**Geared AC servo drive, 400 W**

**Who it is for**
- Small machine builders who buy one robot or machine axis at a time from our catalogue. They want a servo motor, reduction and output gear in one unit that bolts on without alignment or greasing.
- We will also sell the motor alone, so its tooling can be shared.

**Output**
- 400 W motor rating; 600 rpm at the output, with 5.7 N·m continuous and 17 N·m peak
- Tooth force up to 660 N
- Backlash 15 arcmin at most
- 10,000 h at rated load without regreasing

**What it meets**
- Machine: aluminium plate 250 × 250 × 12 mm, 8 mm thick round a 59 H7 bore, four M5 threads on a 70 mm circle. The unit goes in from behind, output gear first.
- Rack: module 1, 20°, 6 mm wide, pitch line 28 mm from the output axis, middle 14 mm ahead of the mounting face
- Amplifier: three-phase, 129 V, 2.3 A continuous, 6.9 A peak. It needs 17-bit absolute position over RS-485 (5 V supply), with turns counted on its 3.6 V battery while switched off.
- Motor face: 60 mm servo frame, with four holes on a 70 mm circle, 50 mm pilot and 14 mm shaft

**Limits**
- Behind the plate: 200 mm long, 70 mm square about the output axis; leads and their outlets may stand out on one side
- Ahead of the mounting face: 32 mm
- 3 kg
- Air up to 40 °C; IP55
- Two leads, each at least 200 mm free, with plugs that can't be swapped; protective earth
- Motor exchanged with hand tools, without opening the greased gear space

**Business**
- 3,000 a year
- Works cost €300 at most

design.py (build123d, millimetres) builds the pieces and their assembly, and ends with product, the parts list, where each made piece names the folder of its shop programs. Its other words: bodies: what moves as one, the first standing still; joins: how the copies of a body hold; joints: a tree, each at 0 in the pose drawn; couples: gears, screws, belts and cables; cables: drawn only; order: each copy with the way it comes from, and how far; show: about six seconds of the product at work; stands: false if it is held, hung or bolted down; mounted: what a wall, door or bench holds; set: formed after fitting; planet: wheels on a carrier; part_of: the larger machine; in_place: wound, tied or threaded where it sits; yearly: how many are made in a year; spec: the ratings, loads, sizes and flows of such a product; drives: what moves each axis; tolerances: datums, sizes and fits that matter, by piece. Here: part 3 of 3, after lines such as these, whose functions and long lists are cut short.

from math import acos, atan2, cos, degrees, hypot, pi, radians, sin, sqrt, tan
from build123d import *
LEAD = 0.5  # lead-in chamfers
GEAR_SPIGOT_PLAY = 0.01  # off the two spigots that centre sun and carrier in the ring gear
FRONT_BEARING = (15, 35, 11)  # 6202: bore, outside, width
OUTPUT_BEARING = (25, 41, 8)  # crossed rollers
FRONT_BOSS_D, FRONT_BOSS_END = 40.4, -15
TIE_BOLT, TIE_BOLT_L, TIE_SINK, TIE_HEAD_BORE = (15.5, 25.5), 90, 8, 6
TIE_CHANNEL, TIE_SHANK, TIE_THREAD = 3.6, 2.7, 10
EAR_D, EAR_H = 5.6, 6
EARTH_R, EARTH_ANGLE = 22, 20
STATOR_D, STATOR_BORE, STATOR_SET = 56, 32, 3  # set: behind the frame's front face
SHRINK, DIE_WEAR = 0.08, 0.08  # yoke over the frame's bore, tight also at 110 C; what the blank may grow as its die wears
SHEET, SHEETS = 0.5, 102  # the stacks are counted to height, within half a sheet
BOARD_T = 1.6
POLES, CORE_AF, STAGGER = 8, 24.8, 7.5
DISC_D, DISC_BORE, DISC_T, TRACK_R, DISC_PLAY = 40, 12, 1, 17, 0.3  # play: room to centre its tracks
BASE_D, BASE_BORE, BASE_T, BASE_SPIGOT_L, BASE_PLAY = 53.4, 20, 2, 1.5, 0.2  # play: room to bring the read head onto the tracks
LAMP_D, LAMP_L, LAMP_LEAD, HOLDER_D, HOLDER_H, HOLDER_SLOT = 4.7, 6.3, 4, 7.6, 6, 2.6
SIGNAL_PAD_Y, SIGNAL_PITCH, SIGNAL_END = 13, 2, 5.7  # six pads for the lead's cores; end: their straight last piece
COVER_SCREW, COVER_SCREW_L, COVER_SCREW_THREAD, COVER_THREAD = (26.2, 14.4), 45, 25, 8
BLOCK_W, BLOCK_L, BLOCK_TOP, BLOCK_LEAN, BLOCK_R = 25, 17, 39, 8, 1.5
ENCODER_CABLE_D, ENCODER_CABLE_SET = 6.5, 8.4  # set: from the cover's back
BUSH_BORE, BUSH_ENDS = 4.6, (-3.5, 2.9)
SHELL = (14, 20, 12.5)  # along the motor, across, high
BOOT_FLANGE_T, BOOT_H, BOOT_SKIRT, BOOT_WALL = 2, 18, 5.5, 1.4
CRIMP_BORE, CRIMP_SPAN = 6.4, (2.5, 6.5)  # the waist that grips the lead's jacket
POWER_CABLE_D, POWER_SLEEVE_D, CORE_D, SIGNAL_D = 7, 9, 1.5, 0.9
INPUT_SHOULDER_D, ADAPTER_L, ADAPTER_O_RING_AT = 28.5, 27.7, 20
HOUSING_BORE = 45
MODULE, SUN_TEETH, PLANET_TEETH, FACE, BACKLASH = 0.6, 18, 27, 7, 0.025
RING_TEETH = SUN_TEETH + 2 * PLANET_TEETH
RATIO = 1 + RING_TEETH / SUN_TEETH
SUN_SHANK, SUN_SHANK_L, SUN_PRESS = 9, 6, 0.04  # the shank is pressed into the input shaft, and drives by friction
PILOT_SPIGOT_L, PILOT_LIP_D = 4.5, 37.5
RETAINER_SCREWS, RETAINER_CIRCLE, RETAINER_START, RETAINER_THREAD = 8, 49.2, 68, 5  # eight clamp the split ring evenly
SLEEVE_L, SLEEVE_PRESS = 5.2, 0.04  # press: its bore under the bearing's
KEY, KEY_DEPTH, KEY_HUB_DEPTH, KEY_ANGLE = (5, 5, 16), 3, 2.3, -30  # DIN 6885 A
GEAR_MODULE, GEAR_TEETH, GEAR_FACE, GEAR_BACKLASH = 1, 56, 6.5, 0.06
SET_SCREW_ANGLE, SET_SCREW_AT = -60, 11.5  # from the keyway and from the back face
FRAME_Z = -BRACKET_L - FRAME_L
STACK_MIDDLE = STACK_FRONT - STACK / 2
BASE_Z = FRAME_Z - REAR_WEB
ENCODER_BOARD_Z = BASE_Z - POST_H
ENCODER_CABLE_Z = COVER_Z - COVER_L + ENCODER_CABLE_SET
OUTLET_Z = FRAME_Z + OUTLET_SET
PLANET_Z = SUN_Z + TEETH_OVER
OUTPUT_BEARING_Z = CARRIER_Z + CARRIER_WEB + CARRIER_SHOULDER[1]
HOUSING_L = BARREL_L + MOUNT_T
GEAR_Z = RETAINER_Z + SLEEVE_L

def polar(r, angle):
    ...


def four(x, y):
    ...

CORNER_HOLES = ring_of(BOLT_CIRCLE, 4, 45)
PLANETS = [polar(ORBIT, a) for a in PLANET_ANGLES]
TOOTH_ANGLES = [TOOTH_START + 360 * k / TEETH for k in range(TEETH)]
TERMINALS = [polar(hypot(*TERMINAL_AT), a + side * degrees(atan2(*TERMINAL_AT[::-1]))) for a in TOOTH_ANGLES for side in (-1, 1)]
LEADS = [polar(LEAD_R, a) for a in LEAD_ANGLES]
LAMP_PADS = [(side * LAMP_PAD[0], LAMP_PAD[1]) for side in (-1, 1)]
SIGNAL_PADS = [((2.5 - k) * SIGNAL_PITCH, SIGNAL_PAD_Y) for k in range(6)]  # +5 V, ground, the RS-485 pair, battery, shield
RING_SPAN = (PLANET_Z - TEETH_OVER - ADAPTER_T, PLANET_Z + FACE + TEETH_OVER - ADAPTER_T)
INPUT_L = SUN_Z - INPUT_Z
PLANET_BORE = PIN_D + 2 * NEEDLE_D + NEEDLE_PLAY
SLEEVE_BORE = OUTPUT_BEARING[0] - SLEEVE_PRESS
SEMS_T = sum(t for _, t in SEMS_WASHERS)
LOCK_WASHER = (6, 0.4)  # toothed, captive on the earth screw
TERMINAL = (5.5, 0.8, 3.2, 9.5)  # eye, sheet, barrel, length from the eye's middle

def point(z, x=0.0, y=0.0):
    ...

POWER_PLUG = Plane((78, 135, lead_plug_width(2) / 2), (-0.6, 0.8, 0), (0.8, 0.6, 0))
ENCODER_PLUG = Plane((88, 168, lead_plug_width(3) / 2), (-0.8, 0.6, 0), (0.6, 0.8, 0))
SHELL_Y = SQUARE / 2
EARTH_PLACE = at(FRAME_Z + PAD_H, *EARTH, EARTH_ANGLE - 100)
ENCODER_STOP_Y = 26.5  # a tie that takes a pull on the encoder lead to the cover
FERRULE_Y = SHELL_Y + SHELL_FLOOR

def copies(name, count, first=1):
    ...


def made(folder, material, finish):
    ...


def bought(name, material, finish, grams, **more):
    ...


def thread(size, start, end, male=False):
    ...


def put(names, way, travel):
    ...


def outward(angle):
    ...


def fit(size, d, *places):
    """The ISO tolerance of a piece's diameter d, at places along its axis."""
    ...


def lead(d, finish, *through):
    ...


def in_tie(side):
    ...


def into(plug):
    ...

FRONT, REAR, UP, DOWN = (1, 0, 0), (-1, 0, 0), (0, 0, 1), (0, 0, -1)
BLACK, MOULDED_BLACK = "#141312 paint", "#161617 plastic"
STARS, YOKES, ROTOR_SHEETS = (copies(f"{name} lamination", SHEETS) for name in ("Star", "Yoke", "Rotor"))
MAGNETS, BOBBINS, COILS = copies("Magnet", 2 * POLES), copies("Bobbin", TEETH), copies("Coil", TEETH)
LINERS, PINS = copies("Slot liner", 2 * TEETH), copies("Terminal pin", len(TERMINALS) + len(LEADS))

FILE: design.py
CORE_SPLIT, BUSH_Y = FERRULE_Y + CRIMP_SPAN[0] - LEAD, SHELL_Y + BUSH_ENDS[0]
CRIMP_TOP = point(OUTLET_Z, 0, FERRULE_Y + CRIMP_SPAN[1] + 2 * LEAD)
EARTH_LOOP_R, EARTH_LOOP_Z = 20.5, FRAME_Z + 5.5
SLEEVE_END = ((-58, 8, 113), (0.8, 0.3, 0.5))
MARKER = (((30.5, 100, 77.5), (0.55, 0.6, -0.58)), ((38, 108, 68), (0.5, 0.55, -0.66)))
ENCODER_INLET = ENCODER_STOP_Y - 2
SIGNAL_Z = ENCODER_BOARD_Z - BOARD_T - SIGNAL_END
SIGNAL_LOOP_R, SIGNAL_LOOP_Y = 3.5, -16

product = {
    "name": "Geared AC servo drive, 400 W",
    "yearly": 3000,
    "pieces": {
        "Frame": made("frame", "aluminium 6063-T6", "#23201c paint"),
        "Front bracket": made("front_bracket", "aluminium A380", BLACK),
        "Rear bracket": made("rear_bracket", "aluminium A380", "aluminium") | {"threads": [thread(3, (*p, 0), (*p, -EAR_H)) for p in four(*TIE_BOLT)]},
        "Tie bolt": made("tie_bolt", "bolt steel 23MnB4", "zinc steel") | {"threads": [thread(3, (0, 0, -TIE_BOLT_L), (0, 0, TIE_THREAD - TIE_BOLT_L), male=True)]},
        "Nameplate": made("nameplate", "PET", "#d8d8d6 plastic"),
        "Star lamination": made("star_lamination", "electrical steel M400-50A", "steel"),
        "Yoke lamination": made("yoke_lamination", "electrical steel M400-50A", "steel"),
        "Rotor lamination": made("rotor_lamination", "electrical steel M400-50A", "steel"),
        "Bobbin": made("bobbin", "PPS-GF40", "#b8a47c plastic"),
        "Slot liner": made("slot_liner", "PET", "#ecebe4 plastic"),
        "Connection board": made("connection_board", "FR4", "green"),
        "Motor shaft": made("motor_shaft", "steel C45", "steel"),
        "Balance ring": made("balance_ring", "brass C360", "brass"),
        "Encoder hub": made("encoder_hub", "aluminium 6061-T6", "aluminium"),
        "Encoder base": made("encoder_base", "PBT-GF30", MOULDED_BLACK),
        "Encoder board": made("encoder_board", "FR4", "green"),
        "Encoder cover": made("encoder_cover", "PBT-GF30 V0", MOULDED_BLACK),
        "Cover gasket": made("cover_gasket", "rubber EPDM", "black rubber"),
        "Grommet": made("grommet", "rubber NBR", "black rubber"),
        "Outlet shell": made("outlet_shell", "zinc", "nickel"),
        "Ferrule": made("ferrule", "brass CW617N", "brass") | {"set": True},
        "Outlet gasket": made("outlet_gasket", "rubber EPDM", "black rubber"),
        "Boot": made("boot", "rubber NBR", "black rubber"),
        "Adapter": made("adapter", "aluminium 6061-T6", BLACK),
        "Gear housing": made("gear_housing", "alloy steel 42CrMo4", BLACK) | {"inside": "steel"},
        "Pilot ring": made("pilot_ring", "steel C45", "bright steel"),
        "Bearing shim": made("bearing_shim", "stainless steel 304", "bright steel"),
        "Bearing retainer": made("bearing_retainer", "steel C45", "blackened steel"),
        "Input shaft": made("input_shaft", "alloy steel 42CrMo4", "steel"),
        "Clamp collar": made("clamp_collar", "steel C45", "blackened steel"),
        "Sun gear": made("sun_gear", "case-hardening steel 16MnCr5", "steel"),
        "Planet gear": made("planet_gear", "case-hardening steel 16MnCr5", "steel"),
        "Carrier": made("carrier", "alloy steel 42CrMo4", "bright steel"),
        "Carrier plate": made("carrier_plate", "alloy steel 42CrMo4", "steel"),
        "Seal sleeve": made("seal_sleeve", "case-hardening steel 16MnCr5", "ground steel"),
        "Output gear": made("output_gear", "steel C45", "#8a8068 steel"),
        "Coil": bought("self-bonding enamelled copper wire 0.56, grade 2, class F, 61 turns wound in layers", "copper", "copper", 16.8),
        "Terminal pin": bought("tinned square terminal pin 0.8 x 0.8 x 6", "phosphor bronze", "tin", 0.03),
        "Front potting": bought("filled epoxy potting resin, class F, 1 W/mK", "resin", "#2a2826 plastic", 5.3),
        "Rear potting": bought("filled epoxy potting resin, class F, 1 W/mK", "resin", "#2a2826 plastic", 6.3),
        # Teeth, needles, rollers and both seals' lips are greased as they are fitted; only the bead that is laid behind the ring gear is drawn
        "Grease": bought("synthetic gear grease NLGI 2, -30 to 150 C, 3 g for life: a third of the gear room", "grease", "#d9a441 plastic", 1.4),
        "Magnet": bought("NdFeB loaf magnet N45SH 25.5 x 10 x 3", "neodymium", "nickel", 4.7),
        "Magnet band": bought("glass banding tape 0.2, resin-impregnated", "glass fibre", "#c9b97a plastic", 1.9),
        # all three ball bearings have rubber seals (2RS); balls and seals are drawn with the outer ring
        **{f"{name} bearing {ring} ring": {"bought": f"BEARING {number}"} for name, number in (("Front", 6202), ("Rear", 6001), ("Input", 6804)) for ring in ("inner", "outer")},
        "Output bearing inner ring": bought("crossed roller bearing 25 x 41 x 8, split outer ring, 3.83 kN", "bearing steel", "ground steel", 21),
        "Output bearing outer ring": bought("crossed roller bearing 25 x 41 x 8, split outer ring, 3.83 kN", "bearing steel", "ground steel", 29),
        "Wave washer": bought("wave spring washer for bearing 6202, 34.6 x 29 x 0.4, 60 N", "spring steel", "bright steel", 0.9, flexible=True),
        "Rear circlip": bought("bore circlip DIN 472 28 x 1.2, groove 29.4 x 1.3", "spring steel", "blackened spring steel", 1.8, flexible=True),
        "Input circlip": bought("bore circlip with inverted lugs JV 32 x 1.2, groove 33.7 x 1.3", "spring steel", "blackened spring steel", 2.1, flexible=True),
        "Collar circlip": bought("shaft circlip DIN 471 17 x 1, groove 16.2 x 1.1", "spring steel", "blackened spring steel", 0.83, flexible=True),
        "Motor seal": bought("rotary shaft seal 15 x 23 x 3, fkm", "rubber", "black rubber", 1.3),
        "Output seal": bought("rotary shaft seal 30 x 37 x 4, nbr", "rubber", "black rubber", 2.5),
        "Screw O-ring": {"bought": "ORING 3x1"},
        "Adapter O-ring": {"bought": "ORING 42x1.5"},
        "Pilot O-ring": {"bought": "ORING 55x2"},
        "Needle set": bought("needle roller and cage assembly K 4 x 7 x 7, 1.7 kN", "bearing steel", "bright steel", 0.7),
        "Planet pin": bought("hardened dowel pin 4 m6 x 12, steel, ISO 8734", "hardened steel", "ground steel", 1.2),
        "Thrust washer": bought("hardened shim ring 4 x 10 x 0.3, steel", "spring steel", "bright steel", 0.15),
        "Key": bought("parallel key DIN6885 A 5 x 5 x 16, steel C45", "steel C45", "bright steel", 2.9),
        "Access plug": bought("flanged rubber plug for a 5 mm hole, head 7.5", "rubber", "black rubber", 0.2),
        "Code disc": bought("glass code disc 40 x 12 x 1, chromium tracks for 17 bit", "glass", "clear", 2.9),
        "Grating": bought("glass index grating 8 x 6 x 0.5", "glass", "clear", 0.06),
        "Photodiode array": bought("encoder photodiode array with amplifiers, 3.3 V 10 mA, -40 to 125 C", "ceramic", "#3b3550 plastic", 0.4),
        "Encoder lamp": bought("collimated infrared LED 850 nm, 1.5 V 20 mA, -40 to 125 C", "steel", "nickel", 0.3),
        "Turn magnet": bought("ring magnet 12 x 6.5 x 1.5, diametral", "neodymium", "nickel", 0.9),
        "Warning label": bought("hot-surface warning label, ISO 7010 W017, yellow triangle of side 25", "PET", "#f2c200 plastic", 0.07),
        "Earth terminal": bought("bare crimp ring terminal M3, 0.5-1.5 mm2", "copper", "tin", 0.4),
        "Power plug": bought("keyed plug, 4 ways, Mini-Universal MATE-N-LOK, 600 V 9 A", "pa66", "white plastic", 3),
        "Encoder plug": bought("keyed plug, 9 ways, Mini-Universal MATE-N-LOK, 600 V 9 A", "pa66", "white plastic", 6),
        "Cable tie": bought("cable tie 3.6 x 140, nylon, 180 N", "pa66", "#d0201a plastic", 0.4, flexible=True),
        "Encoder lead stop": bought("cable tie 2.5 x 100, heat-stabilised nylon, 80 N", "pa66", "white plastic", 0.1, flexible=True),
        "Motor screw": {"bought": "ISO4762 M5x16", "finish": "zinc steel"},
        "Hub screw": {"bought": "ISO4762 M3x10"},
        "Clamp screw": {"bought": "ISO4762 M4x12"},
        "Adapter screw": {"bought": "ISO7380 M3x8"},
        "Carrier screw": {"bought": "ISO10642 M3x8"},
        "Retainer screw": {"bought": "ISO10642 M2x12", "finish": "blackened steel"},
        "Earth screw": bought("pan head screw M3 x 6 with captive toothed lock washer", "steel", "zinc steel", 0.8, threads=[thread(3, (0, 0, 0), (0, 0, LOCK_WASHER[1] - 6), male=True)]),
        "Board screw": {"bought": "ISO7045 M2.5x20"},
        "Outlet screw": {"bought": "ISO7045 M2x8"},
        "Set screw": {"bought": "ISO4026 M3x4"},
        "Hub set screw": {"bought": "ISO4026 M3x4"},
        "Cover screw": bought("pan head screw M3 x 45, plain shank and 25 of thread, with spring and plain washers", "steel", "nickel", 3.3,
                              threads=[thread(3, (0, 0, SEMS_T - COVER_SCREW_L + COVER_SCREW_THREAD), (0, 0, SEMS_T - COVER_SCREW_L), male=True)]),
    },
    "tolerances": {
        # The spigots that centre sun and carrier in the ring gear
        "Gear housing": fit("H6", HOUSING_BORE, RING_SPAN[0] - 1, HOUSING_L - 1),
        "Adapter": fit("h6", HOUSING_BORE - GEAR_SPIGOT_PLAY, ADAPTER_O_RING_AT - 1, ADAPTER_L - 1),
        "Pilot ring": fit("h6", HOUSING_BORE - GEAR_SPIGOT_PLAY, -PILOT_SPIGOT_L / 2),
        # The stator's shrink fit
        "Frame": fit("H6", STATOR_D, STACK_MIDDLE - FRAME_Z),
        "Yoke lamination": fit([0, DIE_WEAR], STATOR_D + SHRINK, SHEET / 2),
        # The press fits of sun and sleeve, and the needles' race
        "Input shaft": fit("H7", SUN_SHANK, INPUT_L - SUN_SHANK_L / 2),
        "Sun gear": fit("h6", SUN_SHANK + SUN_PRESS, -SUN_SHANK_L / 2),
        "Seal sleeve": fit("H6", SLEEVE_BORE, SLEEVE_L / 2),
        "Planet gear": fit("JS6", PLANET_BORE, FACE / 2),
    },

    "bodies": {
        "housing": ["Gear housing-1"],
        "rotor": ["Motor shaft-1", *ROTOR_SHEETS, *MAGNETS, "Magnet band-1", *copies("Balance ring", 2), "Front bearing inner ring-1", "Rear bearing inner ring-1", "Encoder hub-1", "Hub screw-1", "Code disc-1",
                  "Hub set screw-1", "Turn magnet-1", "Input shaft-1", "Input bearing inner ring-1", "Clamp collar-1", "Clamp screw-1", "Collar circlip-1", "Sun gear-1"],
        "output": ["Carrier-1", "Carrier plate-1", *copies("Carrier screw", 3), *copies("Planet pin", 3), *copies("Needle set", 3), *copies("Thrust washer", 6),
                   "Output bearing inner ring-1", "Seal sleeve-1", "Key-1", "Output gear-1", "Set screw-1"],
        **{f"planet {k}": [f"Planet gear-{k}"] for k in (1, 2, 3)},
    },
    "joins": [
        # The screws of hub, clamp, carrier, gear, retainer, adapter, motor flange, board and outlet, and the tie bolts, get medium thread locker;
        # The rear bracket sits dry on the frame, inside the cover's gasket
        # The laminations are coated with bonding varnish and baked as stacks
        *[[a, b, "glue"] for stack in (STARS, YOKES, ROTOR_SHEETS) for a, b in zip(stack, stack[1:])],
        *[[STARS[k], YOKES[k], "glue"] for k in (0, -1)],
        *[[y, "Frame-1", "press"] for y in YOKES],  # the frame is heated and shrunk on
        *[[ROTOR_SHEETS[k], "Motor shaft-1", "glue"] for k in (0, -1)],
        *[[b, "Rear potting-1", "glue"] for b in BOBBINS],  # the resin fills the slots too, and bonds every pole to its tooth
        ["Front potting-1", YOKES[-1], "glue"],
        ["Rear potting-1", "Frame-1", "glue"],
        *[[c, b, "linked"] for c, b in zip(COILS, BOBBINS)],
        *[[liner, COILS[k // 2], "glue"] for k, liner in enumerate(LINERS)],  # by the wire's bonding coat
        *[[pin, piece, how] for k, pin in enumerate(PINS[:len(TERMINALS)]) for piece, how in ((BOBBINS[k // 2], "press"), (COILS[k // 2], "solder"))],
        *[[pin, "Connection board-1", "solder"] for pin in PINS],
        *[[ring, "Motor shaft-1", "glue"] for ring in copies("Balance ring", 2)],
        *[[m, f"Balance ring-{1 + k // POLES}", "glue"] for k, m in enumerate(MAGNETS)],  # each magnet is also glued along its whole back to the stack
        ["Magnet band-1", "Magnet-1", "tie"],  # wound round all the magnets and cured
        ["Front bearing inner ring-1", "Motor shaft-1", "press"],
        ["Rear bearing inner ring-1", "Motor shaft-1", "press"],
        ["Motor seal-1", "Front bracket-1", "press"],
        ["Front bracket-1", "Frame-1", "glue"],  # flange sealant; the tie bolts carry the load
        *[[bolt, "Front bracket-1", "glue"] for bolt in copies("Tie bolt", 4)],  # sealant round their heads, since their channels lead to the windings
        ["Pilot ring-1", "Gear housing-1", "glue"],  # flange sealant; the retainer's screws carry the load
        ["Bearing retainer-1", "Pilot ring-1", "glue"],  # flange sealant
        *[["Adapter-1", flange, "glue"] for flange in ("Gear housing-1", "Front bracket-1")],  # flange sealant keeps water from the clamp; the screws carry the load
        ["Nameplate-1", "Frame-1", "glue"],
        ["Warning label-1", "Frame-1", "glue"],
        ["Code disc-1", "Encoder hub-1", "glue"],
        ["Turn magnet-1", "Encoder hub-1", "glue"],
        ["Encoder lamp-1", "Encoder base-1", "glue"],
        ["Photodiode array-1", "Encoder board-1", "solder"],
        ["Grating-1", "Photodiode array-1", "glue"],
        ["Grommet-1", "Encoder cover-1", "press"],
        ["Boot-1", "Outlet shell-1", "snap"],
        ["Input bearing inner ring-1", "Input shaft-1", "press"],
        ["Clamp collar-1", "Input shaft-1", "clamp"],
        ["Input shaft-1", "Motor shaft-1", "clamp"],
        ["Sun gear-1", "Input shaft-1", "press"],
        ["Access plug-1", "Gear housing-1", "press"],
        *[[pin, "Carrier-1", "press"] for pin in copies("Planet pin", 3)],
        ["Seal sleeve-1", "Carrier-1", "press"],  # it clamps the output bearing's inner ring to its shoulder
        ["Output gear-1", "Carrier-1", "press"],
        ["Output seal-1", "Bearing retainer-1", "press"],
    ],
    "joints": [
        {"name": "output", "type": "hinge", "on": "housing", "moves": "output", "at": point(OUTPUT_BEARING_Z + OUTPUT_BEARING[2] / 2), "axis": FRONT},
        {"name": "rotor", "type": "hinge", "on": "housing", "moves": "rotor", "at": point(FRONT_BOSS_END + FRONT_BEARING[2] / 2), "axis": FRONT},
        *[{"name": f"planet {k}", "type": "hinge", "on": "output", "moves": f"planet {k}", "at": point(PLANET_Z + FACE / 2, *p), "axis": FRONT} for k, p in enumerate(PLANETS, 1)],
    ],
    "couples": [
        *[{"follows": f"planet {k}", "drive": "output", "ratio": -RING_TEETH / PLANET_TEETH, "between": [f"Planet gear-{k}", "Gear housing-1"], "planet": True} for k in (1, 2, 3)],
        {"follows": "rotor", "drive": "output", "ratio": RATIO, "between": ["Sun gear-1", "Planet gear-1"], "planet": True},
    ],
    # The motor gives 1.27 N m at 2.3 A and 3.8 N m at 6.9 A, through 5:1 at 90%; the speed is its rated 3000 rpm, and it may run to 4500
    # A phase has 2.1 ohm, and 100 V are induced between two at 3000 rpm. The hot coils lose 47 W, through resin, yoke, frame and flanges:
    # on a plate of 250 x 250 x 12 in air of 40 C the frame stays under 112 C and the winding under class B's 130 C; the encoder reports overheating to the amplifier
    "drives": [{"joint": "output", "by": [STARS[SHEETS // 4], "Magnet-1"], "rated": 5.7, "peak": 17, "speed": 3600, "brake": False}],
    # Supply, all from the amplifier in its cabinet, which has the fuses and the overload trip, and whose emergency stop input cuts the phases and shorts the windings:
    #   U, V, W: 129 V, 2.3 A rated, 6.9 A peak; power plug, power lead (4 x 0.75 mm2), connection board, four coils a phase in star
    #   earth: power plug, power lead, ring terminal on a screw of its own in the rear bracket; bare seats and the screws carry it on to all other metal
    #   +5 V, 0.1 A, and ground: encoder plug, encoder lead, encoder board; from there to the array and, by two wires, the lamp
    #   battery, 3.6 V, 20 uA: the same way, to the turn counter; position goes back on an RS-485 pair in that lead
    #   There is no brake, fan or switch.
    # The earth core and the encoder's cores lie in loops of 85 and more, so that the bracket is connected, and the encoder board screwed down, while bracket and cover are held aside
    "cables": [
        lead(POWER_CABLE_D, "black rubber", (CRIMP_TOP, UP), (point(OUTLET_Z, 0, SHELL_Y + SHELL[2] + BOOT_H - 4), UP), SLEEVE_END, ((-22, 44, 116), (0.6, 0.75, -0.25)), in_tie(-1),
             ((23.5, 80, 73), (0.5, 0.4, -0.77)), ((41, 95, 45), (0.48, 0.45, -0.75)), into(POWER_PLUG)),
        lead(POWER_SLEEVE_D, "black rubber", (point(OUTLET_Z, 0, SHELL_Y + SHELL[2] + BOOT_H), (0.2, 0, 1)), SLEEVE_END),
        lead(CRIMP_BORE, "black rubber", (point(OUTLET_Z, 0, CORE_SPLIT), UP), (CRIMP_TOP, UP)),
        *[lead(CORE_D, colour, *[(point(OUTLET_Z, side * CORE_D, y), DOWN) for y in (CORE_SPLIT, BUSH_Y + 1)], (point(OUTLET_Z, *pad), outward(80 * side - 90)))
          for side, pad, colour in zip((1, 0, -1), LEADS, ("red plastic", "white plastic", "black plastic"))],
        lead(CORE_D, "#6aa52a plastic", *[(point(OUTLET_Z - CORE_D, 0, y), DOWN) for y in (CORE_SPLIT, BUSH_Y + 1)],
             *[(point(EARTH_LOOP_Z, *polar(EARTH_LOOP_R, a)), outward(a + 90)) for a in (120, 180, 240, 300)],
             (tuple((EARTH_PLACE * Pos(TERMINAL[3], 0, TERMINAL[2] / 2)).position), outward(EARTH_ANGLE + 80))),
        lead(ENCODER_CABLE_D, "black rubber", (point(ENCODER_CABLE_Z, 0, ENCODER_INLET), UP), (point(ENCODER_CABLE_Z, 0, BLOCK_TOP), (-0.1, 0, 1)), ((-129, 0, 94), (0.05, 0, 1)),
             ((-90, 22, 133), (0.88, 0.45, 0.1)), ((-26, 52, 121), (0.75, 0.45, -0.45)), in_tie(1), MARKER[0], MARKER[1], into(ENCODER_PLUG)),
        lead(ENCODER_CABLE_D + 0.5, "#b9b8b0 plastic", *MARKER),
        *[lead(SIGNAL_D, colour, (point(ENCODER_CABLE_Z, 0.5 * x, ENCODER_INLET), DOWN), (point(SIGNAL_Z - 3 * SIGNAL_LOOP_R, x, SIGNAL_LOOP_Y), DOWN),
               (point(SIGNAL_Z - 2 * SIGNAL_LOOP_R, x, SIGNAL_LOOP_Y - SIGNAL_LOOP_R), FRONT), (point(SIGNAL_Z - SIGNAL_LOOP_R, x, SIGNAL_LOOP_Y), UP),
               (point(SIGNAL_Z - SIGNAL_LOOP_R, x, y - SIGNAL_LOOP_R), UP), (point(SIGNAL_Z, x, y), FRONT), (point(SIGNAL_Z + SIGNAL_END, x, y), FRONT))
          for (x, y), colour in zip(SIGNAL_PADS, ("red plastic", "black plastic", "blue plastic", "violet plastic", "orange plastic", "grey plastic"))],
        *[lead(SIGNAL_D, colour, (point(BASE_Z - BASE_T - 1, x / 2, -TRACK_R - LAMP_LEAD), DOWN), (point(ENCODER_BOARD_Z, x, y), REAR)) for (x, y), colour in zip(LAMP_PADS, ("red plastic", "black plastic"))],
    ],
    "order": [
        {"group": "yoke", "steps": [{"put": YOKES[:1]}, *[put(y, FRONT, 5) for y in YOKES[1:]]]},
        # Each pole is wound between the cheeks of a mandrel of the tooth's size, and baked solid
        *[{"group": f"pole {k + 1}", "steps": [{"put": [BOBBINS[k]]}, put(PINS[2 * k:2 * k + 2], REAR, 8), put(LINERS[2 * k:2 * k + 2], outward(a), 12), {"put": [COILS[k]], "in_place": "wound"}]}
          for k, a in enumerate(TOOTH_ANGLES)],
        {"group": "ring board", "steps": [{"put": ["Connection board-1"]}, put(PINS[len(TERMINALS):], REAR, 5)]},
        {"group": "stator", "steps": [
            {"put": STARS[:1]}, *[put(s, FRONT, 5) for s in STARS[1:]],
            *[put(f"@pole {k}", outward(a), 15) for k, a in enumerate(TOOTH_ANGLES, 1)],
            put("@yoke", FRONT, 60), put("@ring board", REAR, 10)]},
        {"group": "rotor", "steps": [
            {"put": ["Motor shaft-1"]}, *[put(s, REAR, 85) for s in ("Balance ring-2", *ROTOR_SHEETS[::-1], "Balance ring-1")],
            *[put(m, outward(360 * k / POLES), 8) for k, m in enumerate(MAGNETS)], {"put": ["Magnet band-1"], "in_place": "wound"},
            put(["Front bearing inner ring-1", "Front bearing outer ring-1"], FRONT, 50)]},
        {"group": "rear end", "steps": [
            {"put": ["Rear bracket-1"]}, put(["Rear bearing inner ring-1", "Rear bearing outer ring-1"], FRONT, 15), put("Rear circlip-1", FRONT, 8),
            put("Earth terminal-1", FRONT, 12), put("Earth screw-1", FRONT, 15)]},
        {"group": "front end", "steps": [{"put": ["Front bracket-1"]}, put("Motor seal-1", FRONT, 8), put("Wave washer-1", REAR, 22)]},
        # The encoder lead's six cores are soldered to the board before it goes on the motor; the cover is held aside on their loops
        {"group": "board", "steps": [{"put": ["Encoder board-1"]}, put("Photodiode array-1", FRONT, 5), put("Grating-1", FRONT, 5)]},
        {"group": "cover", "steps": [{"put": ["Encoder cover-1"]}, put("Grommet-1", UP, 12), {"put": ["Encoder lead stop-1"], "in_place": "tied"}, put("Cover gasket-1", FRONT, 5), put(copies("Screw O-ring", 4), REAR, 5)]},
        {"group": "motor", "steps": [
            {"put": ["Frame-1"]}, put("@stator", FRONT, 70), {"put": ["Front potting-1", "Rear potting-1"], "in_place": "poured"},
            # The lead comes with boot and ferrule on it; its phases are soldered to the three pins that stand out of the resin
            put("Outlet gasket-1", UP, 8), put("Outlet shell-1", UP, 5), put("Ferrule-1", UP, 18), put(copies("Outlet screw", 2), UP, 22), put("Boot-1", UP, 12),
            put("@rear end", REAR, 15), put("@rotor", FRONT, 90), put("@front end", FRONT, 55), put(copies("Tie bolt", 4), FRONT, 105),
            put("Encoder base-1", REAR, 10), put("Encoder lamp-1", REAR, 15), put("Encoder hub-1", REAR, 20), put("Hub screw-1", REAR, 20), put("Hub set screw-1", outward(0), 8),
            # The disc's tracks are centred under a microscope on the turning shaft before its glue is cured; the grating is set to the board's dowel holes likewise
            # Base and board are shifted together until the signals are largest, and then screwed down
            # The finished motor is spun once, and the encoder stores its angle to the magnets and what is left of its error
            put("Code disc-1", REAR, 8), put("Turn magnet-1", REAR, 5), put("@board", REAR, 8), put(copies("Board screw", 3), REAR, 25),
            put("@cover", REAR, 30), put(copies("Cover screw", 4), REAR, 50), put("Nameplate-1", (0, -1, 0), 5), put("Warning label-1", UP, 5)]},
        {"group": "bearing seat", "steps": [
            {"put": ["Pilot ring-1"]}, put("Bearing shim-1", FRONT, 12), put(["Output bearing inner ring-1", "Output bearing outer ring-1"], FRONT, 12), put("Pilot O-ring-1", FRONT, 8)]},
        {"group": "carrier", "steps": [
            {"put": ["Carrier-1"]}, put(copies("Planet pin", 3), REAR, 15), put(copies("Thrust washer", 3), REAR, 15), put(copies("Needle set", 3), REAR, 15), put(copies("Planet gear", 3), REAR, 15),
            put(copies("Thrust washer", 3, 4), REAR, 8), put("Carrier plate-1", REAR, 8), put(copies("Carrier screw", 3), REAR, 12), put("@bearing seat", FRONT, 40), put("Seal sleeve-1", FRONT, 28)]},
        {"group": "retainer", "steps": [{"put": ["Bearing retainer-1"]}, put("Output seal-1", FRONT, 8)]},
        {"group": "pinion", "steps": [{"put": ["Input shaft-1"]}, put("Sun gear-1", FRONT, 10)]},
        {"group": "collar", "steps": [{"put": ["Clamp collar-1"]}, put("Clamp screw-1", (0, 1, 0), 25)]},
        {"group": "input", "steps": [
            {"put": ["Adapter-1"]}, put(["Input bearing inner ring-1", "Input bearing outer ring-1"], FRONT, 15), put("Input circlip-1", FRONT, 8), put("@pinion", FRONT, 25),
            put("@collar", REAR, 20), put("Collar circlip-1", REAR, 10), put("Adapter O-ring-1", FRONT, 20)]},
        {"put": ["Gear housing-1"]}, put("@carrier", FRONT, 25), put("@retainer", FRONT, 28), put(copies("Retainer screw", RETAINER_SCREWS), FRONT, 25),
        # The gear is pressed on while the housing is open behind, with an anvil in the sun's room of the carrier
        put("Key-1", outward(KEY_ANGLE), 8), put("Output gear-1", FRONT, 22), put("Set screw-1", outward(KEY_ANGLE + SET_SCREW_ANGLE), 8),
        put("Grease-1", REAR, 25), put("@input", REAR, 35), put(copies("Adapter screw", 4), REAR, 18), put("@motor", REAR, 35),
        *[{"put": [s], "path": [[-20, 0, 0], [0, x / 2, y / 2]]} for s, (x, y) in zip(copies("Motor screw", 4), CORNER_HOLES)],
        put("Access plug-1", (0, 1, 0), 12),  # after the clamp screw has been tightened through its hole
        put(["Power plug-1", "Encoder plug-1"], UP, 10), {"put": ["Cable tie-1"], "in_place": "tied"},
    ],
    "show": [{"move": {"output": 360}, "seconds": 2.5}, {"move": {"output": 180}, "seconds": 1.2}, {"move": {"output": 270}, "seconds": 0.8}, {"move": {"output": 0}, "seconds": 1.5}],
    "stands": False,
    "mounted": ["Gear housing-1"],
    "part_of": "robot or machine axis",
    "spec": {
        "grams": 2600,
        "volts": 129,
        "watts": 400,
        "ip": 55,
        "mates": [["Gear housing-1", "PCD 70"]],
        "loads": [{"joint": "output", "newton_metres": 17}, {"on": "Output gear-1", "newtons": 660, "way": DOWN, "at": point(GEAR_Z + GEAR_FACE / 2)}],
    },
}
